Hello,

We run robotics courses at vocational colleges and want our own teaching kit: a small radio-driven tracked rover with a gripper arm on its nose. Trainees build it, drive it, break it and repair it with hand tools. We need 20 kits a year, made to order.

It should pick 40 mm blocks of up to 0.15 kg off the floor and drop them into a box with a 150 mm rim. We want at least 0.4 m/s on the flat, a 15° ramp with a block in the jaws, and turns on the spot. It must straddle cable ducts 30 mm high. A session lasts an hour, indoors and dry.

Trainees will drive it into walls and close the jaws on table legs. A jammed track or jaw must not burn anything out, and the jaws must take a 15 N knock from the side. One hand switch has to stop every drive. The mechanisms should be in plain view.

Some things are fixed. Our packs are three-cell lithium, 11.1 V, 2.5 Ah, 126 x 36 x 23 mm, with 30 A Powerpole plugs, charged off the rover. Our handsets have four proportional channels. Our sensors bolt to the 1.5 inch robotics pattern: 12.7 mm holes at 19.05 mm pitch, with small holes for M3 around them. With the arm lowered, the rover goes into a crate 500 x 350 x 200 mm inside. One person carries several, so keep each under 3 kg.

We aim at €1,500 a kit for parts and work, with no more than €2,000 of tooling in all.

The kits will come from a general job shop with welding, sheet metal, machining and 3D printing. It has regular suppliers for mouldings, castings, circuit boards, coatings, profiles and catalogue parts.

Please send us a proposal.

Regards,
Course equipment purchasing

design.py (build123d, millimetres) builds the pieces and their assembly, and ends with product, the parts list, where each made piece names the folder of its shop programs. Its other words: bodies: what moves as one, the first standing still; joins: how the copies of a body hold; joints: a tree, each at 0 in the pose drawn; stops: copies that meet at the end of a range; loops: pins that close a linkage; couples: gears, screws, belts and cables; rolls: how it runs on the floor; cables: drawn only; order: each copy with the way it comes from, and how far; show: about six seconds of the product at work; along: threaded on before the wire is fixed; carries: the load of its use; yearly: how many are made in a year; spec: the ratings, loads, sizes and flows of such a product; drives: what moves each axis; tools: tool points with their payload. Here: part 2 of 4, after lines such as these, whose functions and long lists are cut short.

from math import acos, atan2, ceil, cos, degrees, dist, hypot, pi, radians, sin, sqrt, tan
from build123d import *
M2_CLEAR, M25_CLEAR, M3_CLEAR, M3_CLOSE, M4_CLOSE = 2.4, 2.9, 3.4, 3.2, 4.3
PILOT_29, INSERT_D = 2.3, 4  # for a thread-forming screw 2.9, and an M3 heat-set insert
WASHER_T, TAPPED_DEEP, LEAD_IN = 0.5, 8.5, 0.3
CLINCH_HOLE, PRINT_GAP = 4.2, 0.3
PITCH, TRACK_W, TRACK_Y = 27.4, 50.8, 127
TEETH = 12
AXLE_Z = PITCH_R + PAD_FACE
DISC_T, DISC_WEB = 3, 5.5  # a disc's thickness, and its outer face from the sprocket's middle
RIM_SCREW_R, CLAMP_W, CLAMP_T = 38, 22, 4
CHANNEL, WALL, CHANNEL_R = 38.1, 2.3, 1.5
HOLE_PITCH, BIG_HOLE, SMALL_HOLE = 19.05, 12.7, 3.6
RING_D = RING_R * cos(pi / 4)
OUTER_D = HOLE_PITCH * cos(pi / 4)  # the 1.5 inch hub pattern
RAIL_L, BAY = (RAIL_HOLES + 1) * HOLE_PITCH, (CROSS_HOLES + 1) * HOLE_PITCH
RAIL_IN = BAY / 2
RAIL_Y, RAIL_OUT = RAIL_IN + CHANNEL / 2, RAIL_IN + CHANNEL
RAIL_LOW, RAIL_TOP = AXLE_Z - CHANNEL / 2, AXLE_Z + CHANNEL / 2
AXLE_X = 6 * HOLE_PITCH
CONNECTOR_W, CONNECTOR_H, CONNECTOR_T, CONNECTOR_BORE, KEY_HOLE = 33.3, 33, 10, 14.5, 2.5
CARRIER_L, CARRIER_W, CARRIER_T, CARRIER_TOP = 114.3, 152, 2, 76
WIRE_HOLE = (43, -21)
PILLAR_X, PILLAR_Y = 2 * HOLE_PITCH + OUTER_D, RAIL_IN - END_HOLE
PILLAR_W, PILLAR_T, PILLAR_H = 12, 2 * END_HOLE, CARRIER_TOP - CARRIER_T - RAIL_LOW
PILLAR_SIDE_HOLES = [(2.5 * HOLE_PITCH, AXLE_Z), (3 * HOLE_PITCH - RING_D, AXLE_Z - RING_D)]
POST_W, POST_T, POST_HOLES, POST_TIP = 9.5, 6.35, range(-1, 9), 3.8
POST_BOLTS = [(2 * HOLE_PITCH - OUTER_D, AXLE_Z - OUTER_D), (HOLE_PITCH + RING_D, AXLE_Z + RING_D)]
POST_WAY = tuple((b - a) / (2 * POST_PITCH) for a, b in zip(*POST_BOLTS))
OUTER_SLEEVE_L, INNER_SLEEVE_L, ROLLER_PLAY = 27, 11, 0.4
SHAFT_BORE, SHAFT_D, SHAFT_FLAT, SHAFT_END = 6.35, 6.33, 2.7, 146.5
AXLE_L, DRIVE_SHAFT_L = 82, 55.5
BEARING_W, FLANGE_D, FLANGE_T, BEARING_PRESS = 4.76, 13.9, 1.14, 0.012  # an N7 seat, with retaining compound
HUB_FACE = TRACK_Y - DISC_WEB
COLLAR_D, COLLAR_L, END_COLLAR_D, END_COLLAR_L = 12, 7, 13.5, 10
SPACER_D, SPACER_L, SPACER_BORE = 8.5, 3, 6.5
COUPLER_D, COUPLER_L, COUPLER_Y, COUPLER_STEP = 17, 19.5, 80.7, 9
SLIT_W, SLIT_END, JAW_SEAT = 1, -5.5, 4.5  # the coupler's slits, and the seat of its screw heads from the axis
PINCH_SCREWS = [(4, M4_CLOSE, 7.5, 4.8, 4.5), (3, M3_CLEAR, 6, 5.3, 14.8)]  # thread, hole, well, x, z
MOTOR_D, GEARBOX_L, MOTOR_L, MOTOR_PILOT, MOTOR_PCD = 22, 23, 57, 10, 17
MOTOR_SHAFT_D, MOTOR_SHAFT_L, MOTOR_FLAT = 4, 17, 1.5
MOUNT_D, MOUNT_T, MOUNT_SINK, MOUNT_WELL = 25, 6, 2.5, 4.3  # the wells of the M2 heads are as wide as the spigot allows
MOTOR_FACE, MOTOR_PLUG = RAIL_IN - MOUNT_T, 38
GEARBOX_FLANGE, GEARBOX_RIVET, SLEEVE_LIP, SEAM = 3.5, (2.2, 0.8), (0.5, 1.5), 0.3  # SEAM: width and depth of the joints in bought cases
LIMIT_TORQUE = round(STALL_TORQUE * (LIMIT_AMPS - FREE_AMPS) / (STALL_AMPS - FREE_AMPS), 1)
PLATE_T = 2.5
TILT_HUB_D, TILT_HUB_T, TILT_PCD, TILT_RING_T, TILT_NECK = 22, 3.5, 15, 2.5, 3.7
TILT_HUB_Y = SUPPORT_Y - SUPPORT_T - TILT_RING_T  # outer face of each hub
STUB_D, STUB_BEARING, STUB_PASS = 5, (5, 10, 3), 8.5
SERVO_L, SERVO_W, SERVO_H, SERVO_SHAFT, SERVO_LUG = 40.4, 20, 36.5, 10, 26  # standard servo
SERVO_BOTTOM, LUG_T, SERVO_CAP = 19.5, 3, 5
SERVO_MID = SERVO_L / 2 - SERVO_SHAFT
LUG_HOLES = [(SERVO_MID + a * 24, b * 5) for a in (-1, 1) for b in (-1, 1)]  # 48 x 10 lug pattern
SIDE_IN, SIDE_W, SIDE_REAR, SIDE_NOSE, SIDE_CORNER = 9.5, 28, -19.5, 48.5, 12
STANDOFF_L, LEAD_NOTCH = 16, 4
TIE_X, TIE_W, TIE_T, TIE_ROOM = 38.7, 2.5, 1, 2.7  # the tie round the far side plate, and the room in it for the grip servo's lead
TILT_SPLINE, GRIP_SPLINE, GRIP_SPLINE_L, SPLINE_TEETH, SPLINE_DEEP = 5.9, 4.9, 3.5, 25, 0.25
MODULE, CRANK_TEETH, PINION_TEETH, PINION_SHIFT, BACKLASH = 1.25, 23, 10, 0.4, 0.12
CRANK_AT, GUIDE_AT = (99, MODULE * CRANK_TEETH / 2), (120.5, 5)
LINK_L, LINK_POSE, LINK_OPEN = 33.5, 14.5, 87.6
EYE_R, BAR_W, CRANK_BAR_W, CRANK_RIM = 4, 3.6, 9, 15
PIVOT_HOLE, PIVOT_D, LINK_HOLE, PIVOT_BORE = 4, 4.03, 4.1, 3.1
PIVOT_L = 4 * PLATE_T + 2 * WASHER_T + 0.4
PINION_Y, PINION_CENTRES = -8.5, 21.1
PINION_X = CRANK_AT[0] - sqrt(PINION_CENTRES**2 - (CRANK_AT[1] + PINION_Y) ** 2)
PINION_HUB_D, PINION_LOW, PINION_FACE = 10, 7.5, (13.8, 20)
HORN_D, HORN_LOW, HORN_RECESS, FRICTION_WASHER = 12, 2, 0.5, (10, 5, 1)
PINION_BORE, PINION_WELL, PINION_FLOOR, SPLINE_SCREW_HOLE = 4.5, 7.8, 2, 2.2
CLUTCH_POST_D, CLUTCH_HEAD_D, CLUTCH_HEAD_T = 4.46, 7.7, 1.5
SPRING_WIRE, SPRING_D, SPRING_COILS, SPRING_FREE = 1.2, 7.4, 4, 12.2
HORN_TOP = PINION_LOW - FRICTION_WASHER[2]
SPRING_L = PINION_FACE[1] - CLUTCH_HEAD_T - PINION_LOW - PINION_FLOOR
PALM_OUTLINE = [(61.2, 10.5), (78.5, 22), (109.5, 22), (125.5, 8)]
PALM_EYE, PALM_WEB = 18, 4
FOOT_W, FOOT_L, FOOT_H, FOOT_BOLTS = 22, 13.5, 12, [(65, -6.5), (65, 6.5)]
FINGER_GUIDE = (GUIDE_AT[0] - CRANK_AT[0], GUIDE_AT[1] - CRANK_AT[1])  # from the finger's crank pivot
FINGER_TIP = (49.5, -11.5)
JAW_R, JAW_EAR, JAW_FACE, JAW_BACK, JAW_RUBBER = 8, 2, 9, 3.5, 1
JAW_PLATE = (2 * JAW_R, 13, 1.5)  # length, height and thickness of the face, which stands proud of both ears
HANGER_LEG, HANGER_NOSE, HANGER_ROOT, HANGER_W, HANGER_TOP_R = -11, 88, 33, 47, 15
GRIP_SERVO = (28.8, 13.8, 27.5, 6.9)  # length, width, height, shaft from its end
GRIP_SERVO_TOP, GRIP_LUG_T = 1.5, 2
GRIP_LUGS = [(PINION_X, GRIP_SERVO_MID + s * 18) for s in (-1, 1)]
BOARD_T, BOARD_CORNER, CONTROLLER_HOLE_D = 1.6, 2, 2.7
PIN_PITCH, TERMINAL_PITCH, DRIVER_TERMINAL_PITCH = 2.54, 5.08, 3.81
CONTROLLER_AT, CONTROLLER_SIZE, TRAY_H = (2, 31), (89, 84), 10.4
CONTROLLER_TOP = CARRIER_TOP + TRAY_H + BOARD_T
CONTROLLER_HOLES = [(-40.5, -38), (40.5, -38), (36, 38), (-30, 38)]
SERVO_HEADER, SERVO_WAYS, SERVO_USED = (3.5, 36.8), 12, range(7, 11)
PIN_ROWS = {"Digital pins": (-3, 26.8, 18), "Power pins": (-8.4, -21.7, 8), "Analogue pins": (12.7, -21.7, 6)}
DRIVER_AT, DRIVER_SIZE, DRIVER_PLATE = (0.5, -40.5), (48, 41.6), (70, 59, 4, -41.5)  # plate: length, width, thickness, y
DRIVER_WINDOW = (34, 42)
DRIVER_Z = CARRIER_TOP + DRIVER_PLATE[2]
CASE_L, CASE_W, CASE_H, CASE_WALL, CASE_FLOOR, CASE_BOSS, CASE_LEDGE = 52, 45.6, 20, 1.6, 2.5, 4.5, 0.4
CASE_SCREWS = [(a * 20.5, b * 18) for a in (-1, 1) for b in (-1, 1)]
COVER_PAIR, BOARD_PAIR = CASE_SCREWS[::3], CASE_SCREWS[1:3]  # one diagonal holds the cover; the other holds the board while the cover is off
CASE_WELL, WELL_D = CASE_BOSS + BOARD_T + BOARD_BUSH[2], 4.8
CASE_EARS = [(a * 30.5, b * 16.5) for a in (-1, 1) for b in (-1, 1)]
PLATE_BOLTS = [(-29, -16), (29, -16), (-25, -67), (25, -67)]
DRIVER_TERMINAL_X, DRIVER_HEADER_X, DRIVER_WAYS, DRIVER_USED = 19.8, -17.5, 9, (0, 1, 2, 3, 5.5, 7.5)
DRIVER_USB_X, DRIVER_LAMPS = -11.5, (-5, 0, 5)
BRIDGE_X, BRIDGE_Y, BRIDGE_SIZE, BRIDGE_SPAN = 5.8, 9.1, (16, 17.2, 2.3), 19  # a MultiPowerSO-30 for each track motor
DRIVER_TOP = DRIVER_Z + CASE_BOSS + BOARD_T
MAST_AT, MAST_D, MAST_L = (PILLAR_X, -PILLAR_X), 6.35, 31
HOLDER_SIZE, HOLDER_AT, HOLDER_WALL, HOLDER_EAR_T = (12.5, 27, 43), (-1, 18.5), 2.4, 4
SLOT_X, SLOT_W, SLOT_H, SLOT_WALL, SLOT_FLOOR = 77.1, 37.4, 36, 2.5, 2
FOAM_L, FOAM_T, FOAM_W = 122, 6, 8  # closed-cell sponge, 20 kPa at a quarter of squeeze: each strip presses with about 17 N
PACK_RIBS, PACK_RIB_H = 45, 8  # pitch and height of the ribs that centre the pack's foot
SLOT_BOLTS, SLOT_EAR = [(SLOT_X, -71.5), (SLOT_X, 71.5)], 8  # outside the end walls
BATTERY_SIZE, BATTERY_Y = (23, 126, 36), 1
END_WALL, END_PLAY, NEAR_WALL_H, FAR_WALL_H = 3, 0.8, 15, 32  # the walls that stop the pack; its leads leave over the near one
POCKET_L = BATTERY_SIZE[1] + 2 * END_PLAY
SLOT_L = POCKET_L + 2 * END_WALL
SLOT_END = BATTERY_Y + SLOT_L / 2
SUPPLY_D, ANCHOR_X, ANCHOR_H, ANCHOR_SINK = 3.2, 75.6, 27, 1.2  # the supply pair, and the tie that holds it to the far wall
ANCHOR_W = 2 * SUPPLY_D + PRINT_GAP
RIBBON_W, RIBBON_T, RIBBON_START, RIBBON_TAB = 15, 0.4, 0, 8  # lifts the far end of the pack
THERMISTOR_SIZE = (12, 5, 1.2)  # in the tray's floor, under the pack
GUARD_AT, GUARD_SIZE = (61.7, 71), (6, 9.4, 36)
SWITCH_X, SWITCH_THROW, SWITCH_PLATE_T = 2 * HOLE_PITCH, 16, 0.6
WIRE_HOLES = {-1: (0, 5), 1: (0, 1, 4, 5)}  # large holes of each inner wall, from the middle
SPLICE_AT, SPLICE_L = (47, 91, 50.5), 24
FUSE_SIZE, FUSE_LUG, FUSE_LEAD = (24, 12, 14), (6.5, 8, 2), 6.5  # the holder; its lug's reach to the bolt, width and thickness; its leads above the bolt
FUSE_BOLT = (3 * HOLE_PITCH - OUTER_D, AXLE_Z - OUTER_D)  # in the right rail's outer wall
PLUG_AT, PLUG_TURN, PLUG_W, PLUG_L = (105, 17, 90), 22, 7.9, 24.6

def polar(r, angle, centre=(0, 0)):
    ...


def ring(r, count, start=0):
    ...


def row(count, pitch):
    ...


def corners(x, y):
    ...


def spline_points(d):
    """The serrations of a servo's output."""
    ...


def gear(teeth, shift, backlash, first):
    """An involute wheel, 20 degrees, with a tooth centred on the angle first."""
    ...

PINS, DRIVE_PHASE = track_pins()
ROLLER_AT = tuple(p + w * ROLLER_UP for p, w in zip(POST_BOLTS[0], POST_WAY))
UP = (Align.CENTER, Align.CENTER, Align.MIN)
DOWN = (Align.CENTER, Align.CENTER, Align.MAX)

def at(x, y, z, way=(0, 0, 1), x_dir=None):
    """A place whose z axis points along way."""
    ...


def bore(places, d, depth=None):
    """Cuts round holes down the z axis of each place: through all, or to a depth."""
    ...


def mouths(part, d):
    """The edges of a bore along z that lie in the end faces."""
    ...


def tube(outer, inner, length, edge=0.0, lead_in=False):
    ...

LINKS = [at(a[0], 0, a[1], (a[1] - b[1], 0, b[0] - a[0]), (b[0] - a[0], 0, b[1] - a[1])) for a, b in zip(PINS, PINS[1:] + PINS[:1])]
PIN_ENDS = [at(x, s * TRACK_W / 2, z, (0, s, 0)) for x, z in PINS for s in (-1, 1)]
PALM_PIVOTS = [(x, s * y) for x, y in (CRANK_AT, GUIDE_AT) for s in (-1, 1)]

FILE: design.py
def make_palm_plate():
    """In the arm's coordinates; two of them are laminated."""
    x = CRANK_AT[0]
    with BuildPart() as p:
        with BuildSketch(mode=Mode.PRIVATE) as windows:
            Polygon((73, 1), (x - PALM_WEB / 2, -16), (x - PALM_WEB / 2, 13.5), (73, 13.5), align=None)
            with Locations((x + PALM_WEB / 2, 0)):
                Circle(13.5)
            with Locations((x, 0)):
                Rectangle(PALM_WEB, 40, mode=Mode.SUBTRACT)
            with Locations((PINION_X, PINION_Y)):
                Circle(PALM_EYE / 2 + PALM_WEB, mode=Mode.SUBTRACT)
            with Locations(*PALM_PIVOTS):
                Circle(EYE_R + 0.8, mode=Mode.SUBTRACT)
            offset(amount=-1.4, kind=Kind.ARC)
            offset(amount=1.4, kind=Kind.ARC)
        with BuildSketch() as outline:
            Polygon(*[(a, -b) for a, b in PALM_OUTLINE], *PALM_OUTLINE[::-1], align=None)
            fillet(outline.vertices(), 2)
            add(windows.sketch, mode=Mode.SUBTRACT)
        extrude(amount=PLATE_T)
        bore([(PINION_X, PINION_Y)], PALM_EYE)
        bore(PALM_PIVOTS, PIVOT_HOLE)
        bore(FOOT_BOLTS, M3_CLEAR)
    return p.part


def make_finger_plate():
    """The origin is the crank pivot and +y is outward; two are laminated for each finger."""
    (gx, gy), (tx, ty) = FINGER_GUIDE, FINGER_TIP
    with BuildPart() as p:
        with BuildSketch() as outline:
            heel = [(-4.8, 6.6), (-4.8, -3), (gx + 1, gy - 5.5), (gx + 6, ty + 1)]
            tip = [(tx - 6, ty + 1), (tx - 3.5, ty - JAW_BACK), (tx + 6.5, ty - JAW_BACK), (tx + 6.5, ty + 1.5), (tx + 1.5, ty + 6.5)]
            Polygon(*heel, *tip, (gx + 2, ty + 6.5), align=None)
            fillet(outline.vertices().group_by(Axis.X)[0], 4)
            fillet(outline.vertices().sort_by_distance((gx + 1, gy - 5.5, 0))[0], 3)
        extrude(amount=PLATE_T)
        bore([(0, 0), FINGER_GUIDE], PIVOT_HOLE)
        bore([FINGER_TIP], M2_CLEAR)
    return p.part


def make_guide_link():
    with BuildPart() as p:
        with BuildSketch():
            Rectangle(LINK_L, BAR_W, align=(Align.MIN, Align.CENTER))
            with Locations((0, 0), (LINK_L, 0)):
                Circle(EYE_R)
        extrude(amount=PLATE_T)
        bore([(0, 0), (LINK_L, 0)], LINK_HOLE)
    return p.part


def tooth_gaps(tooth, start, end):
    """The angles of a crank's gaps from start to end, if a tooth lies at the angle given."""
    step = 360 / CRANK_TEETH
    low, high = (round((a - tooth) / step - 0.5) for a in (start, end))
    return [tooth + step * (k + 0.5) for k in range(low, high + 1)]


DRIVEN_GAPS = tooth_gaps(90 + LINK_POSE, 62, 282)
FOLLOWER_GAPS = tooth_gaps(-90 - LINK_POSE + 180 / CRANK_TEETH, -185, -62)  # the rim after the last gap stops the open gripper, and the clutch slips back there


def crank(gaps, toothed=True):
    """A lever along x on a round body, which is toothed from the first gap to the last."""
    half = 180 / CRANK_TEETH
    wheel = gear(CRANK_TEETH, 0, BACKLASH, gaps[0] + half)
    fan = lambda start, end: [(0, 0), *[polar(2 * CRANK_RIM, start + (end - start) * k / 4) for k in range(5)]]
    with BuildPart() as p:
        with BuildSketch():
            Circle(MODULE * (CRANK_TEETH / 2 + 1))
            Polygon(*fan(gaps[0], gaps[-1]), align=None, mode=Mode.INTERSECT)
            Circle(CRANK_RIM)
            with Locations((LINK_L / 2, 0)):
                SlotCenterToCenter(LINK_L, CRANK_BAR_W)
        extrude(amount=PLATE_T)
        if toothed:
            with BuildSketch():
                Polygon(*fan(gaps[0] - half, gaps[-1] + half), align=None)
                add(wheel, mode=Mode.SUBTRACT)
            extrude(amount=PLATE_T, mode=Mode.SUBTRACT)
        bore([(0, 0), (LINK_L, 0)], LINK_HOLE)
    return p.part


def make_driven_crank():
    """On the far side: the pinion turns it, and it turns the other crank."""
    return crank(DRIVEN_GAPS)


def make_follower_crank():
    return crank(FOLLOWER_GAPS)


def make_pinion():
    """z = 0 is the face that lies on the friction washer; the clutch spring stands in its well."""
    low, high = (z - PINION_LOW for z in PINION_FACE)
    wheel = gear(PINION_TEETH, PINION_SHIFT, BACKLASH, 0)
    with BuildPart() as p:
        Cylinder(PINION_HUB_D / 2, low, align=UP)
        with BuildSketch(Plane.XY.offset(low)):
            add(wheel)
        extrude(amount=high - low)
        with Locations((0, 0, high)):
            CounterBoreHole(PINION_BORE / 2, PINION_WELL / 2, high - PINION_FLOOR)
        chamfer(mouths(p.part, PINION_WELL), LEAD_IN)
    return p.part


CLUTCH_POST_L = PINION_FACE[1] - HORN_TOP + HORN_RECESS


def make_clutch_post():
    """Stands in the horn's recess, guides the pinion at both ends, and sets the spring's length"""
    with BuildPart() as p:
        Cylinder(CLUTCH_POST_D / 2, CLUTCH_POST_L, align=UP)
        with Locations((0, 0, CLUTCH_POST_L)):
            Cylinder(CLUTCH_HEAD_D / 2, CLUTCH_HEAD_T, align=DOWN)
        chamfer([p.edges().sort_by(Axis.Z)[k] for k in (0, -1)], 0.2)
        bore([(0, 0)], SPLINE_SCREW_HOLE)
    return p.part


def make_clutch_spring():
    return tube(SPRING_D, SPRING_D - 2 * SPRING_WIRE, SPRING_L)


def make_pivot_sleeve():
    return tube(PIVOT_D, PIVOT_BORE, PIVOT_L, 0.1)


def make_jaw():
    """A clevis over the finger's tip; the origin is its screw and -y its face."""
    with BuildPart() as p:
        with BuildSketch():
            with Locations((0, -2)):
                Circle(JAW_R)
                Rectangle(2 * JAW_R, JAW_FACE - 2, align=(Align.CENTER, Align.MAX))
            with Locations((0, -JAW_FACE)):
                Rectangle(2 * JAW_R, 4, align=(Align.CENTER, Align.MAX), mode=Mode.SUBTRACT)
        extrude(amount=PLATE_T + JAW_EAR, both=True)
        with BuildSketch(Plane.XZ.offset(JAW_FACE)):
            RectangleRounded(*JAW_PLATE[:2], 1)
        extrude(amount=-JAW_PLATE[2])
        with Locations((0, -JAW_BACK)):
            Box(3 * JAW_R, 2 * JAW_R, 2 * PLATE_T + PRINT_GAP, align=(Align.CENTER, Align.MIN, Align.CENTER), mode=Mode.SUBTRACT)
        bore([(0, 0)], M2_CLEAR)
    return p.part


def make_jaw_rubber():
    with BuildPart() as p:
        with BuildSketch():
            RectangleRounded(*JAW_PLATE[:2], 1)
        extrude(amount=JAW_RUBBER)
    return p.part


# ---- Electrics
def board(size, holes, d):
    with BuildPart() as p:
        with BuildSketch():
            RectangleRounded(*size, BOARD_CORNER)
        extrude(amount=BOARD_T)
        bore(holes, d)
    return p.part


def make_controller_board():
    return board(CONTROLLER_SIZE, CONTROLLER_HOLES, CONTROLLER_HOLE_D)


def make_driver_board():
    return board(DRIVER_SIZE, CASE_SCREWS, M2_CLEAR)


def make_board_tray():
    length, width = CONTROLLER_SIZE
    with BuildPart() as p:
        with BuildSketch():
            RectangleRounded(length, width, 2)
        extrude(amount=TRAY_H)
        with BuildSketch(Plane.XY.offset(1.2)):
            Rectangle(length - 3.2, width - 3.2)
            with Locations(*CONTROLLER_HOLES):
                Rectangle(6, 6, mode=Mode.SUBTRACT)
        extrude(amount=TRAY_H, mode=Mode.SUBTRACT)
        bore(CONTROLLER_HOLES, M25_CLEAR)
    return p.part


DRIVER_EARS, COVER_SCREWS = ([(DRIVER_AT[0] + x, DRIVER_AT[1] + y) for x, y in holes] for holes in (CASE_EARS, CASE_SCREWS))


def make_driver_plate():
    """In the carrier's coordinates."""
    length, width, thick, y = DRIVER_PLATE
    with BuildPart() as p:
        with BuildSketch():
            with Locations((DRIVER_AT[0], y)):
                RectangleRounded(length, width, 4)
            with Locations(DRIVER_AT):
                RectangleRounded(*DRIVER_WINDOW, 4, mode=Mode.SUBTRACT)
        extrude(amount=thick)
        bore(PLATE_BOLTS, M3_CLEAR)
        bore(DRIVER_EARS, 3)
        bore(COVER_SCREWS, 2)
    return p.part


def make_driver_base():
    with BuildPart() as p:
        with BuildSketch():
            RectangleRounded(CASE_L, CASE_W, 2.5)
            with Locations(*[(0, y) for _, y in CASE_EARS[:2]]):
                SlotCenterToCenter(2 * CASE_EARS[-1][0], 8)
        extrude(amount=CASE_FLOOR)
        with Locations(*CASE_SCREWS):
            Cylinder(2.6, CASE_BOSS, align=UP)
        bore(CASE_SCREWS, M2_CLEAR)
        bore(CASE_EARS, M3_CLEAR)
    return p.part


def make_driver_cover():
    """z = 0 is the underside of the base."""
    x, y, seat = CASE_L / 2, CASE_W / 2, CASE_BOSS + BOARD_T
    with BuildPart() as p:
        with BuildSketch(Plane.XY.offset(CASE_FLOOR)):
            RectangleRounded(CASE_L, CASE_W, 2.5)
        extrude(amount=CASE_WELL - CASE_FLOOR)
        with BuildSketch(Plane.XY.offset(CASE_WELL)):
            RectangleRounded(CASE_L - 2 * CASE_LEDGE, CASE_W - 2 * CASE_LEDGE, 2.5 - CASE_LEDGE)
        extrude(amount=CASE_H - CASE_WELL)
        chamfer(p.edges().group_by(Axis.Z)[-1], 0.8)
        with BuildSketch(Plane.XY.offset(CASE_FLOOR)):
            RectangleRounded(CASE_L - 2 * CASE_WALL, CASE_W - 2 * CASE_WALL, 1)
        extrude(amount=CASE_H - CASE_FLOOR - 2.6, mode=Mode.SUBTRACT)
        with BuildSketch(Plane.XY.offset(seat)):  # wells that clamp the board
            with Locations(*[(a, b / abs(b) * (abs(b) + 0.4)) for a, b in CASE_SCREWS]):
                RectangleRounded(7.2, 8, 2)
        extrude(amount=CASE_H - seat - 2)
        with BuildSketch(Plane.XY.offset(CASE_WELL)):
            with Locations(*[(a, b / abs(b) * (abs(b) + 3)) for a, b in CASE_SCREWS]):
                SlotCenterToCenter(6, WELL_D, rotation=90)
        extrude(amount=CASE_H, mode=Mode.SUBTRACT)
        with BuildSketch(Plane.XY.offset(CASE_H - 1.2)):  # three shallow bays in the top
            for s in (-1, 1):
                Polygon((-14, s * y), (14, s * y), (4.5, s * (y - 11)), (-4.5, s * (y - 11)), align=None)
            Polygon((x, -13), (x, 13), (x - 6.5, 7), (x - 6.5, -7), align=None)
        extrude(amount=2, mode=Mode.SUBTRACT)
        with BuildSketch(Plane.XY.offset(CASE_H - 3)):  # header window, lamp slots and vents
            with Locations((DRIVER_HEADER_X, 0)):
                RectangleRounded(10, 26, 1.5)
            with Locations(*[(a, s * (y - 1.5)) for a in DRIVER_LAMPS for s in (-1, 1)]):
                SlotOverall(6, 2, rotation=90)
        extrude(amount=3, mode=Mode.SUBTRACT)
        with Locations((x, 0, CASE_FLOOR)):  # open below, so that the cover goes down over the clamped wires
            Box(4, 24, 10.5, align=UP, mode=Mode.SUBTRACT)
        with Locations((DRIVER_USB_X, -y, CASE_FLOOR)):  # USB socket
            Box(9, 4, 7.1, align=UP, mode=Mode.SUBTRACT)
        bore(COVER_PAIR, M2_CLEAR)
        bore(BOARD_PAIR, WELL_D)
    return p.part


def make_mast():
    with BuildPart() as p:
        Cylinder(MAST_D / 2, MAST_L, align=UP)
        chamfer(p.edges().filter_by(GeomType.CIRCLE), 0.3)
        bore([at(0, 0, MAST_L), at(0, 0, 0, (0, 0, -1))], 3, TAPPED_DEEP)
    return p.part


def make_receiver_holder():
    """The origin is the top of the mast; the pocket opens toward the front."""
    deep, wide, high = HOLDER_SIZE
    x, y = HOLDER_AT
    with BuildPart() as p:
        with Locations(HOLDER_AT):
            Box(deep, wide, high, align=UP)
        with BuildSketch():
            with Locations((x, 0)):
                Circle(deep / 2)
                Rectangle(deep, y, align=(Align.CENTER, Align.MIN))
        extrude(amount=HOLDER_EAR_T)
        with Locations((x - HOLDER_WALL, y, HOLDER_WALL)):
            Box(deep, wide - 2 * HOLDER_WALL, high - 2 * HOLDER_WALL, align=UP, mode=Mode.SUBTRACT)
        with Locations((x - deep / 2, y - wide / 2 + 5.5, high)):  # slot for the aerial
            Box(14, 3, 2 * HOLDER_WALL, mode=Mode.SUBTRACT)
        bore([(0, 0)], M3_CLEAR)
    return p.part


def make_battery_tray():
    long, wide, thick = THERMISTOR_SIZE
    foot, wall, slot = BATTERY_SIZE[0] / 2 + 2 * PRINT_GAP, SLOT_W / 2 - SLOT_WALL, TIE_T + 2 * PRINT_GAP
    with BuildPart() as p:
        with Locations((0, BATTERY_Y)):
            Box(SLOT_W, SLOT_L, SLOT_H, align=UP)
        with Locations((0, BATTERY_Y, SLOT_FLOOR)):
            Box(2 * wall, POCKET_L, SLOT_H, align=UP, mode=Mode.SUBTRACT)
        with Locations((0, SLOT_END - SLOT_L, NEAR_WALL_H), (0, SLOT_END, FAR_WALL_H)):
            Box(2 * wall, 2 * END_WALL, SLOT_H, align=UP, mode=Mode.SUBTRACT)
        with Locations((GUARD_AT[0] - SLOT_X, GUARD_AT[1])):  # room for the lead guard
            Box(*[size + 2 * PRINT_GAP for size in GUARD_SIZE], align=UP, mode=Mode.SUBTRACT)
        with Locations((ANCHOR_X - SLOT_X, SLOT_END - END_WALL, ANCHOR_H)):  # two slots for the tie, and a groove that keeps it off the pack
            Box(ANCHOR_W + 2 * slot, 2 * ANCHOR_SINK, TIE_W + 2 * PRINT_GAP, mode=Mode.SUBTRACT)
            with GridLocations(ANCHOR_W + slot, 0, 2, 1):
                Box(slot, 2 * END_WALL, TIE_W + 2 * PRINT_GAP, mode=Mode.SUBTRACT)
        with BuildSketch(*[Plane.XZ.offset(y) for y in row(3, PACK_RIBS)]):
            Polygon((foot, 0), (wall, 0), (wall, 2 * PACK_RIB_H), (foot, PACK_RIB_H), align=None)
            mirror(about=Plane.YZ)
        extrude(amount=1, both=True)
        with BuildSketch():
            SlotCenterToCenter(2 * SLOT_BOLTS[1][1], SLOT_EAR, rotation=90)
        extrude(amount=SLOT_FLOOR)
        bore([(0, y) for _, y in SLOT_BOLTS], M3_CLEAR)
        with Locations((0, RIBBON_START - 1, SLOT_FLOOR)):  # bed of the ribbon
            Box(RIBBON_W + 1, SLOT_END - END_WALL - RIBBON_START + 1, RIBBON_T, align=(Align.CENTER, Align.MIN, Align.MAX), mode=Mode.SUBTRACT)
        with Locations((0, WIRE_HOLE[1], SLOT_FLOOR - thick)):  # bed of the thermistor, and the way of its lead
            Box(long + 2 * PRINT_GAP, wide + 2 * PRINT_GAP, thick, align=UP, mode=Mode.SUBTRACT)
            Box(SLOT_W, 3, 2 * thick, align=(Align.MAX, Align.CENTER, Align.MIN), mode=Mode.SUBTRACT)
    return p.part


def make_lead_guard():
    """Stands at the far end of the tray, between the supply leads and the pillar's edge."""
    with BuildPart() as p:
        Box(*GUARD_SIZE, align=UP)
        fillet(p.edges().filter_by(Axis.Z), 0.8)
        bore([at(0, 0, 0, (0, 0, -1))], PILOT_29, 10)
    return p.part


def make_foam_strip():
    with BuildPart() as p:
        with BuildSketch():
            RectangleRounded(FOAM_L, FOAM_W, 1)
        extrude(amount=FOAM_T)
    return p.part


def make_switch_plate():
    with BuildPart() as p:
        with BuildSketch():
            RectangleRounded(34, 15, 1.5)
            Circle(10.5)
        extrude(amount=SWITCH_PLATE_T)
        bore([(0, 0)], 12.3)
    return p.part


# ---- Standard parts
HEADS = {  # diameter and height
    "ISO4762": {2: (3.8, 2), 2.5: (4.5, 2.5), 3: (5.5, 3), 4: (7, 4)},
    "ISO7380": {3: (5.7, 1.65)},
    "ISO7045": {2: (4, 1.6), 2.5: (5, 2.1), 3: (5.6, 2.4)},
    "TAPPING": {2.2: (4.2, 1.8), 2.9: (5.5, 2.4)},
    "ISO4017": {3: (5.5, 2)},
}
NUTS = {2: (4, 1.6, 0.6), 2.5: (5, 2, 0.75), 3: (5.5, 2.4, 1.6)}  # across flats, height, height of the nylon collar


def screw(kind, d, length):
    with BuildPart() as p:
        Cylinder(d / 2, length, align=DOWN)
        chamfer(p.edges().sort_by(Axis.Z)[0], (0.36 if kind == "TAPPING" else 0.12) * d)
        wide, high = HEADS[kind][d] if kind in HEADS else (d, 0)
        if kind == "ISO4017":
            with BuildSketch():
                RegularPolygon(wide / 2, 6, major_radius=False)
            extrude(amount=high)
            return p.part
        if high:
            Cylinder(wide / 2, high, align=UP)
            fillet(p.edges().sort_by(Axis.Z)[-1], high * {"ISO4762": 0.1, "ISO7380": 0.85}.get(kind, 0.55))
        with BuildSketch(Plane.XY.offset(high)):
            if kind in ("ISO7045", "TAPPING"):
                Rectangle(d, d / 4)
                Rectangle(d / 4, d)
            else:
                RegularPolygon(d * (0.4 if kind == "ISO4762" else 0.33 if high else 0.25), 6, major_radius=False)
        extrude(amount=-(high * 0.55 or 1.5), mode=Mode.SUBTRACT)
    return p.part


def lock_nut(d):
    flats, high, collar_h = NUTS[d]
    with BuildPart() as p:
        with BuildSketch():
            RegularPolygon(flats / 2, 6, major_radius=False)
        extrude(amount=high)
        with Locations((0, 0, high)):
            Cone(0.47 * flats, 0.4 * flats, collar_h, align=UP)
        bore([(0, 0)], d)
    return p.part


def clinch_nut(d):
    with BuildPart() as p:
        Cylinder(6.3 / 2, 1.5, align=UP)
        Cylinder(CLINCH_HOLE / 2, 0.9, align=DOWN)
        bore([(0, 0)], d)
    return p.part


def insert(d, length):
    with BuildPart() as p:
        Cylinder(INSERT_D / 2, length, align=DOWN)
        bore([(0, 0)], d)
    return p.part


def standard(name):
    """A screw, nut or washer by its standard name, such as ISO4762 M3x8."""
    kind, size = name.split()
    sizes = [float(v) for v in size.lstrip("M").split("x")]
    if kind == "ISO7089":
        return tube(7, 3.2, WASHER_T)
    if kind == "INSERT":
        return insert(*sizes)
    if kind == "CLINCH":
        return clinch_nut(*sizes)
    return lock_nut(*sizes) if kind == "ISO10511" else screw(kind, *sizes)


def make_thrust_washer():
    return tube(8, 4.3, WASHER_T)


def make_snap_bush():
    """Lines a large hole of the channel for wires; z = 0 is the underside of its flange."""
    with BuildPart() as p:
        Cylinder(BIG_HOLE / 2, WALL + 1.2, align=DOWN)
        Cylinder(BIG_HOLE / 2 + 0.7, 1, align=UP)
        with BuildSketch(Plane.YZ):  # two barbs, on slit fingers
            for s in (-1, 1):
                Polygon(*[(s * (BIG_HOLE / 2 + r), -WALL - z) for r, z in ((-0.5, 0.05), (0.35, 0.05), (-0.3, 1.2), (-0.5, 1.2))][::s], align=None)
        extrude(amount=1.5, both=True)
        with Locations((-2, 0), (2, 0)):
            Box(1, 2 * BIG_HOLE, WALL + 1.2, align=DOWN, mode=Mode.SUBTRACT)
        bore([(0, 0)], BIG_HOLE - 1.6)
    return p.part


def make_standoff():
    with BuildPart() as p:
        with BuildSketch():
            RegularPolygon(2.4, 6, major_radius=False, rotation=30)
        extrude(amount=STANDOFF_L)
        bore([(0, 0)], 3)
    return p.part


def inner_ring(d, outside, width):
    return tube(d + 0.3 * (outside - d), d, width)


def outer_ring(d, outside, width):
    blank = tube(outside, d + 0.3 * (outside - d) + 0.1, width)
    with BuildPart() as p:
        add(blank)
        bore([at(0, 0, width), at(0, 0, 0, (0, 0, -1))], outside - 0.25 * (outside - d), 0.2)
    return p.part


def make_flanged_ring():
    """Outer ring of an FR188; z = 0 is the flange's outer face."""
    plain = outer_ring(SHAFT_BORE, BIG_HOLE, BEARING_W)
    flange = tube(FLANGE_D, BIG_HOLE - 1, FLANGE_T)
    with BuildPart() as p:
        add([plain, flange])
    return p.part

# ---- Bought units
def make_gearbox():
    """z = 0 is the gearmotor's face."""
    with BuildPart() as p:
        Cylinder(MOTOR_D / 2, GEARBOX_L, align=DOWN)
        chamfer(p.edges().filter_by(GeomType.CIRCLE), 0.5)
        with BuildSketch(Plane.XY.offset(-GEARBOX_FLANGE)):
            Circle(MOTOR_D)
            Circle(MOTOR_D / 2 - SEAM, mode=Mode.SUBTRACT)
        extrude(amount=-SEAM, mode=Mode.SUBTRACT)
        with Locations((0, 0, -GEARBOX_FLANGE / 2 - 0.2)), PolarLocations(MOTOR_D / 2, 4, 45):  # rivets of the front flange
            Cylinder(GEARBOX_RIVET[0] / 2, 2 * GEARBOX_RIVET[1], rotation=(0, 90, 0))
        Cylinder(MOTOR_PILOT / 2 - 0.02, 2, align=UP)
        bore([(0, 0, 2)], MOTOR_SHAFT_D + 0.05, 12)
        bore(ring(MOTOR_PCD / 2, 4), 2, 4)
    return p.part


def make_motor_can():
    """The motor and its encoder, under a black sleeve."""
    with BuildPart() as p:
        with Locations((0, 0, -GEARBOX_L)):
            Cylinder(MOTOR_D / 2 - 1, 3, align=DOWN)
        with Locations((0, 0, -GEARBOX_L - 3)):
            Cylinder(MOTOR_D / 2 + 0.5, MOTOR_L - GEARBOX_L - 3, align=DOWN)
            Cylinder(MOTOR_D / 2 + 0.5 + SLEEVE_LIP[0], SLEEVE_LIP[1], align=DOWN)
        fillet(p.edges().sort_by(Axis.Z)[0], 4)
        with Locations((MOTOR_D / 2 + 0.5, 0, -MOTOR_PLUG)):  # seat of the six-way plug
            Box(2, 14, 8, mode=Mode.SUBTRACT)
    return p.part


def make_motor_shaft():
    with BuildPart() as p:
        with Locations((0, 0, -10)):
            Cylinder(MOTOR_SHAFT_D / 2 - 0.01, MOTOR_SHAFT_L + 10, align=UP)
        chamfer(p.edges().sort_by(Axis.Z)[-1], 0.3)
        with Locations((MOTOR_FLAT + 1, 0, 3.5)):
            Box(2, MOTOR_SHAFT_D, MOTOR_SHAFT_L, align=UP, mode=Mode.SUBTRACT)
    return p.part


def make_motor_plug():
    with BuildPart() as p:
        Box(14, 8, 4.5, align=UP)
        with Locations((0, 1, 4.5)):
            Box(6, 6, 0.8, align=UP)
    return p.part


def servo_case(size, lug_z, lug_t, lug_reach, lug_holes, hole, spline):
    """z = 0 is the top of the case, with the output on the z axis and the body toward +x."""
    length, width, height, shaft = size
    mid = length / 2 - shaft
    with BuildPart() as p:
        with BuildSketch():
            with Locations((mid, 0)):
                RectangleRounded(length, width, width / 14)
        extrude(amount=-height)
        chamfer(p.edges().group_by(Axis.Z)[0], width / 25)
        with BuildSketch(Plane.XY.offset(SERVO_CAP - height)):  # joint of the bottom cap
            with Locations((mid, 0)):
                Rectangle(2 * length, 2 * width)
                RectangleRounded(length - 2 * SEAM, width - 2 * SEAM, width / 14 - SEAM, mode=Mode.SUBTRACT)
        extrude(amount=SEAM, mode=Mode.SUBTRACT)
        with BuildSketch(Plane.XY.offset(lug_z)):
            with Locations((mid, 0)):
                RectangleRounded(length + 2 * lug_reach, width - 1.5, 1.5)
            with Locations(*lug_holes):
                Circle(hole / 2, mode=Mode.SUBTRACT)
        extrude(amount=lug_t)
        bore([(0, 0)], spline + 0.7, 6)
    return p.part


def servo_output(spline, length, thread):
    with BuildPart() as p:
        Cylinder(spline / 2 + 0.32, 6, align=DOWN)
        with BuildSketch():
            Polygon(*spline_points(spline - 0.03), align=None)
        extrude(amount=length)
        bore([(0, 0, length)], thread, 7)
    return p.part


TILT_SPLINE_L = TILT_HUB_Y - TILT_HUB_T - (SERVO_H - SERVO_BOTTOM)
CASE_BOLTS = [(SERVO_MID + x, y) for x, y in corners(SERVO_L / 2 - 2.5, SERVO_W / 2 - 2.6)]


def make_tilt_servo():
    case = servo_case((SERVO_L, SERVO_W, SERVO_H, SERVO_SHAFT), SERVO_LUG - SERVO_H, LUG_T, 7, LUG_HOLES, 3.6, TILT_SPLINE)
    with BuildPart() as p:
        add(case)
        with Locations((0, 0, -SERVO_H)):  # rear idler stub
            Cylinder(STUB_D / 2 + 0.6, TILT_HUB_Y - STUB_BEARING[2] - SERVO_BOTTOM, align=DOWN)
            Cylinder(STUB_D / 2, TILT_HUB_Y - SERVO_BOTTOM, align=DOWN)
            Cylinder(6, 1.5, align=DOWN)
        with Locations(*[at(x, y, -SERVO_H, (0, 0, -1)) for x, y in CASE_BOLTS]):
            CounterBoreHole(1, 2, 1, 8)
    return p.part


def make_grip_servo():
    return servo_case(GRIP_SERVO, HANGER_LEG - GRIP_SERVO_TOP, GRIP_LUG_T, 6.5, [(y - PINION_Y, 0) for _, y in GRIP_LUGS], M25_CLEAR, GRIP_SPLINE)


def make_grip_horn():
    """The grip servo's metal disc horn; z = 0 is its underside"""
    blank = tube(HORN_D, SPLINE_SCREW_HOLE, HORN_TOP - HORN_LOW, 0.3)
    with BuildPart() as p:
        add(blank)
        with BuildSketch():
            Polygon(*spline_points(GRIP_SPLINE), align=None)
        extrude(amount=GRIP_SERVO_TOP + GRIP_SPLINE_L - HORN_LOW, mode=Mode.SUBTRACT)
        bore([(0, 0, HORN_TOP - HORN_LOW)], PINION_BORE, HORN_RECESS)
    return p.part


def make_battery():
    with BuildPart() as p:
        Box(*BATTERY_SIZE, align=UP)
        fillet(p.edges(), 3.5)
    return p.part


def make_balance_plug():
    """Four ways at 2.5; the wires enter at z = 0."""
    with BuildPart() as p:
        Box(12.3, 4.1, 7.7, align=UP)
        with Locations(*[(x, 2.05) for x in (-3, 3)]):
            Box(0.8, 1.6, 7.7, align=UP)
        with Locations(*[(x, 0) for x in row(4, 2.5)]):
            Box(1.8, 2.6, 3, align=UP, mode=Mode.SUBTRACT)
    return p.part


def make_lift_ribbon():
    """In the tray's coordinates: under the pack from its middle, and up its far end"""
    end = BATTERY_Y + BATTERY_SIZE[1] / 2 + 0.1
    with BuildPart() as p:
        with Locations((0, end + RIBBON_T, SLOT_FLOOR - RIBBON_T)):
            Box(RIBBON_W, end + RIBBON_T - RIBBON_START, RIBBON_T, align=(Align.CENTER, Align.MAX, Align.MIN))
            Box(RIBBON_W, RIBBON_T, BATTERY_SIZE[2] + RIBBON_TAB, align=(Align.CENTER, Align.MAX, Align.MIN))
    return p.part


def make_thermistor():
    with BuildPart() as p:
        with BuildSketch():
            RectangleRounded(*THERMISTOR_SIZE[:2], 1)
        extrude(amount=THERMISTOR_SIZE[2])
    return p.part


def make_switch_body():
    """z = 0 is the underside of the rail's web."""
    with BuildPart() as p:
        Box(28, 15, 16, align=DOWN)
        Cylinder(6, 11, align=UP)
        with Locations((-9, 0, -16), (9, 0, -16)):
            Box(0.8, 6.3, 7, align=DOWN)
        with Locations((0, 0, 7)):
            Sphere(3.3, mode=Mode.SUBTRACT)
            Cone(2.2, 4.6, 4, align=UP, mode=Mode.SUBTRACT)
    return p.part


def make_switch_lever():
    with BuildPart() as p:
        Sphere(3.25)
        Cone(1.6, 2.8, 16, align=UP)
        with Locations((0, 0, 16)):
            Sphere(2.9)
    return p.part


def make_switch_nut():
    with BuildPart() as p:
        with BuildSketch():
            RegularPolygon(7.5, 6, major_radius=False)
        extrude(amount=2.4)
        bore([(0, 0)], 12)
    return p.part


def make_fuse_holder():
    """The origin is its bolt, on the wall behind it. A lead leaves each end, and the fuse pulls out downward"""
    reach, wide, thick = FUSE_LUG
    with BuildPart() as p:
        with Locations((reach, 0, -wide / 2)):
            Box(*FUSE_SIZE, align=(Align.MIN, Align.MAX, Align.MIN))
        fillet(p.edges().filter_by(Axis.Z), 2)
        with BuildSketch(Plane.XZ):
            with Locations((reach / 2, 0)):
                SlotCenterToCenter(reach, wide)
            Circle(M3_CLEAR / 2, mode=Mode.SUBTRACT)
        extrude(amount=thick)
    return p.part


def make_splice():
    with BuildPart() as p:
        Cylinder(2.8, SPLICE_L)
        bore([at(0, 0, s * SPLICE_L / 2, (0, 0, s)) for s in (-1, 1)], 4.6, 4)
    return p.part


def make_power_pole():
    """One housing of a 15/45 Powerpole; its mating end is at the origin."""
    with BuildPart() as p:
        Box(PLUG_W, PLUG_L, PLUG_W, align=(Align.CENTER, Align.MIN, Align.CENTER))
        with Locations((0, PLUG_L - 8, PLUG_W / 2)):
            Box(3, 16, 1.2, mode=Mode.SUBTRACT)
        bore([(s * PLUG_W / 2, 10) for s in (-1, 1)], 2.4)  # half holes for a retaining pin
        bore([at(0, PLUG_L, 0, (0, 1, 0))], 5.2, 5)
    return p.part


def make_plug_clip():
    with BuildPart() as p:
        with BuildSketch():
            RectangleRounded(10, 17, 1.5)
        extrude(amount=2)
        fillet(p.edges().group_by(Axis.Z)[-1], 1.2)
    return p.part


RECEIVER_SIZE = (HOLDER_SIZE[0] - HOLDER_WALL, HOLDER_SIZE[1] - 2 * (HOLDER_WALL + PRINT_GAP), HOLDER_SIZE[2] - 2 * (HOLDER_WALL + PRINT_GAP))
RECEIVER_WAYS, RECEIVER_PORT = row(4, PIN_PITCH), 6  # its plugs, and their height on it


def make_receiver():
    """The origin is the middle of the lower edge of its back."""
    deep, wide, high = RECEIVER_SIZE
    with BuildPart() as p:
        Box(deep, wide, high, align=(Align.MAX, Align.CENTER, Align.MIN))
        with Locations((-deep, 0, RECEIVER_PORT)):
            Box(5, 20, 11, align=(Align.MAX, Align.CENTER, Align.CENTER))
        with Locations((-deep - 5, 0, RECEIVER_PORT)):
            Box(8, 4 * PIN_PITCH, 7.6, mode=Mode.SUBTRACT)
        with Locations(at(-deep - 1, 0, RECEIVER_PORT, (-1, 0, 0))), GridLocations(PIN_PITCH, PIN_PITCH, 4, 3):
            Box(0.64, 0.64, 6, align=UP)
    return p.part


def terminal(poles, pitch):
    """A screw terminal whose wires enter from +x."""
    ways = row(poles, pitch)
    with BuildPart() as p:
        with BuildSketch(Plane.XZ):
            Polygon((-3.8, 0), (3.8, 0), (3.8, 6.5), (2.6, 10), (-2.6, 10), (-3.8, 6.5), align=None)
        extrude(amount=poles * pitch / 2, both=True)
        bore([(0, y, 10) for y in ways], pitch * 0.68, 1.5)
        with Locations(*[(0, y, 8.5) for y in ways]):
            Box(pitch * 0.55, 0.6, 1.2, mode=Mode.SUBTRACT)
        bore([at(3.8, y, 3.5, (1, 0, 0)) for y in ways], pitch * 0.72, 3)
    return p.part


def socket(ways, pitch, height):
    with BuildPart() as p:
        Box(ways * pitch, pitch, height, align=UP)
        with Locations(*[(x, 0, height) for x in row(ways, pitch)]):
            Box(1, 1, height - 2, align=DOWN, mode=Mode.SUBTRACT)
    return p.part


def pin_header(ways, rows):
    with BuildPart() as p:
        Box(ways * PIN_PITCH, rows * PIN_PITCH, 2.5, align=UP)
        with GridLocations(PIN_PITCH, PIN_PITCH, ways, rows):
            Box(0.64, 0.64, 8.5, align=UP)
    return p.part


def plug(columns, ways=3):
    """The ways of each column lie along y, at 2.54: ground, supply, and at +y the signal."""
    with BuildPart() as p:
        Box(columns * PIN_PITCH - 0.04, ways * PIN_PITCH - 0.04, 14, align=UP)
        with GridLocations(PIN_PITCH, PIN_PITCH, columns, ways):
            Box(0.62, 0.62, 7, align=UP, mode=Mode.SUBTRACT)
    return p.part


def make_bridge_chip():
    with BuildPart() as p:
        Box(*BRIDGE_SIZE, align=UP)
        chamfer(p.edges().group_by(Axis.Z)[-1], 0.4)
        with GridLocations(0, 1, 1, 15):
            Box(BRIDGE_SPAN, 0.5, 0.3, align=UP)
    return p.part


def cable_tie(bundle):
    band = tube(bundle + 2 * TIE_T, bundle, TIE_W)
    with BuildPart() as p:
        add(band)
        with Locations((bundle / 2 + 2.1, 0, TIE_W / 2)):
            Box(4, 4.4, 4.4)
    return p.part


def make_anchor_tie():
    """Round the supply pair and through the tray's far wall; y = 0 is the wall's outer face"""
    deep = END_WALL - ANCHOR_SINK + SUPPLY_D
    with BuildPart() as p:
        with BuildSketch():
            with Locations((0, SUPPLY_D - deep / 2)):
                RectangleRounded(ANCHOR_W + 2 * TIE_T, deep + 2 * TIE_T, 1.5 * TIE_T)
                Rectangle(ANCHOR_W, deep, mode=Mode.SUBTRACT)
        extrude(amount=TIE_W / 2, both=True)
        with Locations((ANCHOR_W / 2, PRINT_GAP)):
            Box(4, 4.4, 4.4, align=(Align.MIN, Align.MIN, Align.CENTER))
    return p.part


def make_arm_tie():
    """In the arm's coordinates: round the far side plate, with its head on top."""
    wide = PLATE_T + TIE_ROOM
    with BuildPart() as p:
        with BuildSketch(Plane.YZ.offset(TIE_X)):
            with Locations((-SIDE_IN - wide / 2, 0)):
                RectangleRounded(wide + 2 * TIE_T, SIDE_W + 2 * TIE_T, 1.5 * TIE_T)
                Rectangle(wide, SIDE_W, mode=Mode.SUBTRACT)
        extrude(amount=TIE_W / 2, both=True)
        with Locations((TIE_X, -SIDE_IN - wide / 2, SIDE_W / 2)):
            Box(4.4, 4.4, 4, align=UP)
    return p.part


# ---- Where every copy sits, what it moves with, and the order in which it goes in
PLACES, BODIES = {}, {"frame": []}
JOINS, JOINTS, LOOPS, COUPLES, DRIVES = [], [], [], [], []
ABOVE, BELOW, FLIP = (0, 0, 1), (0, 0, -1), Location((0, 0, 0), (180, 0, 0))
SIDES = {"left": -1, "right": 1}


def fit(piece, *places, body="frame"):
    """Adds copies of a piece to a body and gives their names."""
    have = PLACES.setdefault(piece, [])
    names = [f"{piece}-{len(have) + k + 1}" for k in range(len(places))]
    have += places
    BODIES.setdefault(body, []).extend(names)
    return names


def point(place, *xyz):
    return [round(v, 4) for v in (place * Pos(*xyz or (0, 0, 0))).position]


def way(place, direction=ABOVE):
    return [round(v, 5) for v in (place * Pos(*direction)).position - place.position]


def put(names, direction=ABOVE, travel=40):
    return {"put": names, "from": list(direction), "travel": travel}


def drive_in(piece, *places, body="frame", travel=20):
    """A step for screws, nuts or washers that come in along their own axis."""
    return put(fit(piece, *places, body=body), way(places[0]), travel)


def reach_in(names, *moves):
    return {"put": names, "path": [list(m) for m in moves]}


def aside(name, steps, direction=ABOVE, travel=80):
    return [{"group": name, "steps": steps}, put(["@" + name], direction, travel)]


def join(how, first, second):
    JOINS.extend([a, b, how] for a in first for b in second)


def hinge(name, on, place, **more):
    JOINTS.append({"name": name, "type": "hinge", "on": on, "moves": name, "at": point(place), "axis": way(place), **more})


def set_screw(place, z, body, flat=SHAFT_FLAT, piece="Collar screw", length=3):
    return drive_in(piece, place * at(flat + length, 0, z, (1, 0, 0)), body=body, travel=30)


def ball_bearing(kind, place, seat, fixed, turning):
    outer, inner = fit(kind + " outer ring", place, body=fixed), fit(kind + " inner ring", place, body=turning)
    join("press", outer, seat)
    return put(outer + inner, way(place, BELOW), 20)


def axle(s, x, y, turn=0, inward=False):
    """A place on a crosswise axle of side s, with its x axis at the angle turn."""
    return at(x, s * y, AXLE_Z, (0, -s if inward else s, 0), (cos(radians(turn)), 0, sin(radians(turn))))


def across(s, x, y, z):
    """A place on side s whose z axis points outward."""
    return at(x, s * y, z, (0, s, 0))


WHEELS = {"idler": (-AXLE_X, 90), "drive": (AXLE_X, DRIVE_PHASE - 360 / TEETH)}  # x, and where the shaft's flat looks
INSIDE = RAIL_IN + WALL


def inside_rail(piece, s, holes):
    """Nuts or screws that go up into the open channel and then against its inner wall, the highest first."""
    return [reach_in(fit(piece, across(s, x, INSIDE, z)), (0, s * 10, 0), (0, 0, -45)) for x, z in sorted(holes, key=lambda h: -h[1])]


def bolt_to_rail(s, holes, thick):
    """Bolts from the bay, through a block and the rail's inner wall, into lock nuts. The highest go first, while a spanner reaches them from below."""
    steps = []
    for x, z in sorted(holes, key=lambda h: -h[1]):
        steps += [drive_in("Frame bolt", at(x, s * (RAIL_IN - thick), z, (0, -s, 0)), travel=25), *inside_rail("Lock nut", s, [(x, z)])]
    return steps


def hub_pattern(x):
    return [(x + a, AXLE_Z + b) for a, b in corners(RING_D, RING_D)]


def rail_steps(side, s):
    """One rail with its connector, bearings, motor and shafts. The idler's inner bearing and collar go in through the connector."""
    idler, drive, out, inward = f"{side} idler", f"{side} drive", (0, s, 0), (0, -s, 0)
    front = lambda y, back=False: axle(s, -AXLE_X, y, WHEELS["idler"][1], back)
    rear = lambda y, back=False: axle(s, AXLE_X, y, WHEELS["drive"][1], back)
    rail = fit("Side rail", Pos(0, s * RAIL_Y, AXLE_Z))
    steps = [put(rail), drive_in("Connector", axle(s, -AXLE_X, RAIL_IN, inward=True)), *bolt_to_rail(s, hub_pattern(-AXLE_X), CONNECTOR_T)]
    for place, body in ((front(RAIL_OUT + FLANGE_T, True), idler), (front(RAIL_IN - FLANGE_T), idler), (rear(RAIL_OUT + FLANGE_T, True), drive)):
        steps.append(ball_bearing("Axle bearing", place, rail, "frame", body))

    bushes = fit("Snap bush", *[axle(s, k * HOLE_PITCH, INSIDE) for k in WIRE_HOLES[s]])
    join("snap", bushes, rail)
    steps.append(reach_in(bushes, (0, s * 8, 0), (0, 0, -45)))
    steps.append(drive_in("Cable tie", axle(s, 0, RAIL_IN - 2.5, -90, True)))  # keeps the motor's leads from sliding into the rail

    face, clamp_turn = axle(s, AXLE_X, MOTOR_FACE, -90), 90 + 90 * s  # the motor's plug and the coupler's screw heads look down
    gearbox, can, shaft = fit("Gearbox", face), fit("Motor can", face), fit("Motor shaft", axle(s, AXLE_X, MOTOR_FACE, clamp_turn), body=drive)
    lead = fit("Motor plug", at(AXLE_X, s * (MOTOR_FACE - MOTOR_PLUG), AXLE_Z - MOTOR_D / 2 + 0.5, BELOW, (s, 0, 0)))
    mount = fit("Motor mount", face)
    steps += aside(side + " motor", [
        put(mount), ball_bearing("Motor bearing", axle(s, AXLE_X, INSIDE, inward=True), mount, "frame", drive), put(gearbox + can + shaft + lead, inward, 25),
        drive_in("Motor screw", *[face * Pos(x, y, MOUNT_T - MOUNT_SINK) for x, y in ring(MOTOR_PCD / 2, 4)])], inward, 30)
    steps += inside_rail("Mount screw", s, hub_pattern(AXLE_X))  # their key passes through the outer wall's holes

    spacer_y = RAIL_OUT + FLANGE_T - BEARING_W - SPACER_L
    clamp, stop = axle(s, AXLE_X, COUPLER_Y, clamp_turn), rear(spacer_y - COLLAR_L)
    coupler, long_shaft = fit("Coupler", clamp, body=drive), fit("Drive shaft", rear(SHAFT_END - DRIVE_SHAFT_L), body=drive)
    join("clamp", coupler, shaft + long_shaft)
    steps += [
        reach_in(coupler, (0, s * 8, 0), (0, 0, -45)),
        put(fit("Spacer", rear(spacer_y), body=drive), BELOW), put(fit("Collar", stop, body=drive), BELOW), put(long_shaft, out, 70),
        *[drive_in(f"Pinch screw M{d}", clamp * at(x, -JAW_SEAT, z, (0, -1, 0)), body=drive, travel=30) for d, _, _, x, z in PINCH_SCREWS],
        set_screw(stop, COLLAR_L / 2, drive)]
    stop = front(RAIL_IN - FLANGE_T - SPACER_L, True)
    steps += [put(fit("Idler axle", front(SHAFT_END - AXLE_L), body=idler), out, 90), drive_in("Spacer", front(RAIL_IN - FLANGE_T, True), body=idler)]
    steps += aside(idler + " collar", [drive_in("Collar", stop, body=idler), set_screw(stop, COLLAR_L / 2, idler)], inward, 20)

    for name, (x, _) in WHEELS.items():
        hinge(f"{side} {name}", "frame", at(x, s * TRACK_Y, AXLE_Z, (0, -1, 0)))
    DRIVES.append({"joint": drive, "by": gearbox + shaft, "rated": 0.44, "peak": LIMIT_TORQUE, "speed": 600})
    return steps


def frame_steps():
    """Each rail slides into the cross member and is screwed from outside; the pillars follow."""
    steps = [put(fit("Cross member", at(-AXLE_X, 0, AXLE_Z, x_dir=(0, 1, 0))))]
    for side, s in SIDES.items():
        steps += aside(side + " rail", rail_steps(side, s), (0, s, 0), 100)
        for end in (-1, 1):
            steps.append(drive_in("Frame screw", *[at(-AXLE_X + end * CHANNEL / 2, s * PILLAR_Y, AXLE_Z + t * OUTER_D, (end, 0, 0)) for t in (-1, 1)]))
    for end, s in corners(1, 1):
        steps.append(put(fit("Pillar", at(end * PILLAR_X, s * PILLAR_Y, RAIL_LOW, x_dir=(end, 0, 0))), (0, -s, 0)))
        steps += bolt_to_rail(s, [(end * x, z) for x, z in PILLAR_SIDE_HOLES], PILLAR_T)
    return steps


def post_steps(side, s):
    """End caps, and the post with its two rollers."""
    steps, out, inward = [], (0, s, 0), (0, -s, 0)
    for end in (-1, 1):
        steps.append(drive_in("End cap", at(end * RAIL_L / 2, s * RAIL_Y, AXLE_Z, (end, 0, 0), (0, end, 0))))
        steps.append(drive_in("End cap screw", Pos(end * (RAIL_L - HOLE_PITCH) / 2, s * RAIL_Y, RAIL_TOP)))
    x, z = POST_BOLTS[0]
    steps.append(drive_in("Post", at(x, s * RAIL_OUT, z, out, (POST_WAY[0], 0, POST_WAY[1]))))
    steps.append(drive_in("Post bolt", *[across(s, x, RAIL_OUT + POST_T, z) for x, z in POST_BOLTS]))
    steps += [reach_in(fit("Lock nut", at(x, s * (RAIL_OUT - WALL), z, inward)), (0, -s * 7, 0), (0, 0, -45)) for x, z in POST_BOLTS[::-1]]
    x, z = ROLLER_AT
    outer, inner = across(s, x, RAIL_OUT + POST_T, z), at(x, s * RAIL_OUT, z, inward)
    for name, place, length in (("Outer", outer, OUTER_SLEEVE_L), ("Inner", inner, INNER_SLEEVE_L)):
        roller = f"{side} {name.lower()} roller"
        steps += [drive_in(name + " sleeve", place), drive_in(name + " roller", place * Pos(0, 0, ROLLER_PLAY / 2), body=roller, travel=30), drive_in("Washer", place * Pos(0, 0, length))]
        hinge(roller, "frame", place)
    return steps + [drive_in("Long bolt", outer * Pos(0, 0, OUTER_SLEEVE_L + WASHER_T), travel=55), drive_in("Lock nut", inner * Pos(0, 0, INNER_SLEEVE_L + WASHER_T))]


def sprocket_steps(side, s, name):
    body, (x, turn) = f"{side} {name}", WHEELS[name]
    hub, mid = axle(s, x, HUB_FACE, turn), axle(s, x, TRACK_Y, turn)
    rim, top = ring(RIM_SCREW_R, TEETH), DISC_WEB + CLAMP_T
    steps = [drive_in("Hub", hub, body=body, travel=40)]
    steps += aside(body + " sprocket", [
        put(fit("Sprocket ring", mid, body=body)), drive_in("Sprocket disc", mid * FLIP, body=body), drive_in("Sprocket disc", mid, body=body),
        drive_in("Rim screw", *[mid * Pos(a, b, DISC_WEB) for a, b in rim], body=body),
        drive_in("Rim nut", *[mid * FLIP * Pos(a, b, DISC_WEB) for a, b in rim], body=body)], (0, s, 0), 40)
    steps += [drive_in("Clamp plate", mid * Pos(0, 0, DISC_WEB), body=body), drive_in("Hub screw", *[mid * Pos(a, b, top) for a, b in corners(RING_D, RING_D)], body=body, travel=25)]
    if name == "drive":
        end = mid * Pos(0, 0, top)
        return steps + [drive_in("End collar", end, body=body), set_screw(end, END_COLLAR_L / 2, body, piece="Set screw", length=4)]
    end = mid * Pos(0, 0, top + SPACER_L)
    return steps + [drive_in("Spacer", mid * Pos(0, 0, top), body=body), drive_in("Collar", end, body=body), set_screw(end, COLLAR_L / 2, body)]


def track_steps(side, s):
    """The track comes with its pads moulded on. It is led round both sprockets and closed with its last pin."""
    track = Pos(0, s * TRACK_Y)
    chain = fit("Track chain", track)
    pads, caps = fit("Track pad", *[track * place for place in LINKS]), fit("Pin cap", *[track * place for place in PIN_ENDS])
    COUPLES.append({"follows": f"{side} idler", "drive": f"{side} drive", "between": [f"Sprocket ring-{s + k}" for k in (2, 3)], "belt": chain[0]})
    return [{"put": chain + pads + caps, "in_place": "wound"}]


FUSE = Pos(FUSE_BOLT[0], RAIL_OUT - WALL, FUSE_BOLT[1])


def switch_steps():
    web = Pos(SWITCH_X, RAIL_Y, RAIL_TOP - WALL)
    pivot = web * Pos(0, 0, 7)
    body, lever = fit("Switch body", web), fit("Switch lever", pivot * Rot(0, -SWITCH_THROW, 0), body="power switch")
    hinge("power switch", "frame", pivot * Rot(-90, 0, 0), range=[0, 2 * SWITCH_THROW], holds_by=body + lever)
    over_lever = [(0, 0, 10), (-3, 0, 0), (0, 0, 20)]
    return [
        reach_in(body + lever, (0, 0, -12), (2.5, 0, 0), (0, 0, -55)), reach_in(fit("Switch plate", web * Pos(0, 0, WALL)), *over_lever),
        reach_in(fit("Switch nut", web * Pos(0, 0, WALL + SWITCH_PLATE_T)), *over_lever), put(fit("Fuse holder", FUSE), BELOW),
        drive_in("Fuse bolt", FUSE * at(0, WALL, 0, (0, 1, 0))), reach_in(fit("Lock nut", FUSE * at(0, -FUSE_LUG[2], 0, (0, -1, 0))), (0, -7, 0), (0, 0, -45)),
        put(fit("Splice", at(*SPLICE_AT, (1, 0, 0))), BELOW)]


CARRIER = Pos(0, 0, CARRIER_TOP)
CONTROLLER = Pos(*CONTROLLER_AT, CONTROLLER_TOP)
CASE = Pos(*DRIVER_AT, DRIVER_Z)
DRIVER = Pos(*DRIVER_AT, DRIVER_TOP)
DRIVER_HEADER = DRIVER * Pos(DRIVER_HEADER_X, 0, 0) * Rot(0, 0, 90)
MAST_TOP = CARRIER * Pos(*MAST_AT, MAST_L)
RECEIVER = MAST_TOP * Pos(HOLDER_AT[0] + HOLDER_SIZE[0] / 2 - HOLDER_WALL, HOLDER_AT[1], HOLDER_WALL)
SERVO_PLUGS = [CONTROLLER * Pos(*SERVO_HEADER) * Pos(row(SERVO_WAYS, PIN_PITCH)[k], 0, 2.5) * Rot(0, 0, 180) for k in SERVO_USED]
DRIVER_PLUGS = [DRIVER_HEADER * Pos((k - (DRIVER_WAYS - 1) / 2) * PIN_PITCH, 0, 2.5) for k in DRIVER_USED]
WARNING_PLUG = CONTROLLER * Pos(*PIN_ROWS["Analogue pins"][:2]) * Pos(row(6, PIN_PITCH)[1], 0, 2.5)
RECEIVER_PLUGS = [RECEIVER * at(-RECEIVER_SIZE[0] - 1, y, RECEIVER_PORT, (-1, 0, 0), (0, -1, 0)) for y in RECEIVER_WAYS]


def soldered(board_copy, parts):
    names = [name for piece, place in parts for name in fit(piece, place)]
    join("solder", names, board_copy)
    return [put([name]) for name in names]


def plugged(piece, places, into):
    names = fit(piece, *places)
    join("press", names, [into])  # held on the pins by their contact springs
    return [put([name], way(place), 20) for name, place in zip(names, places)]
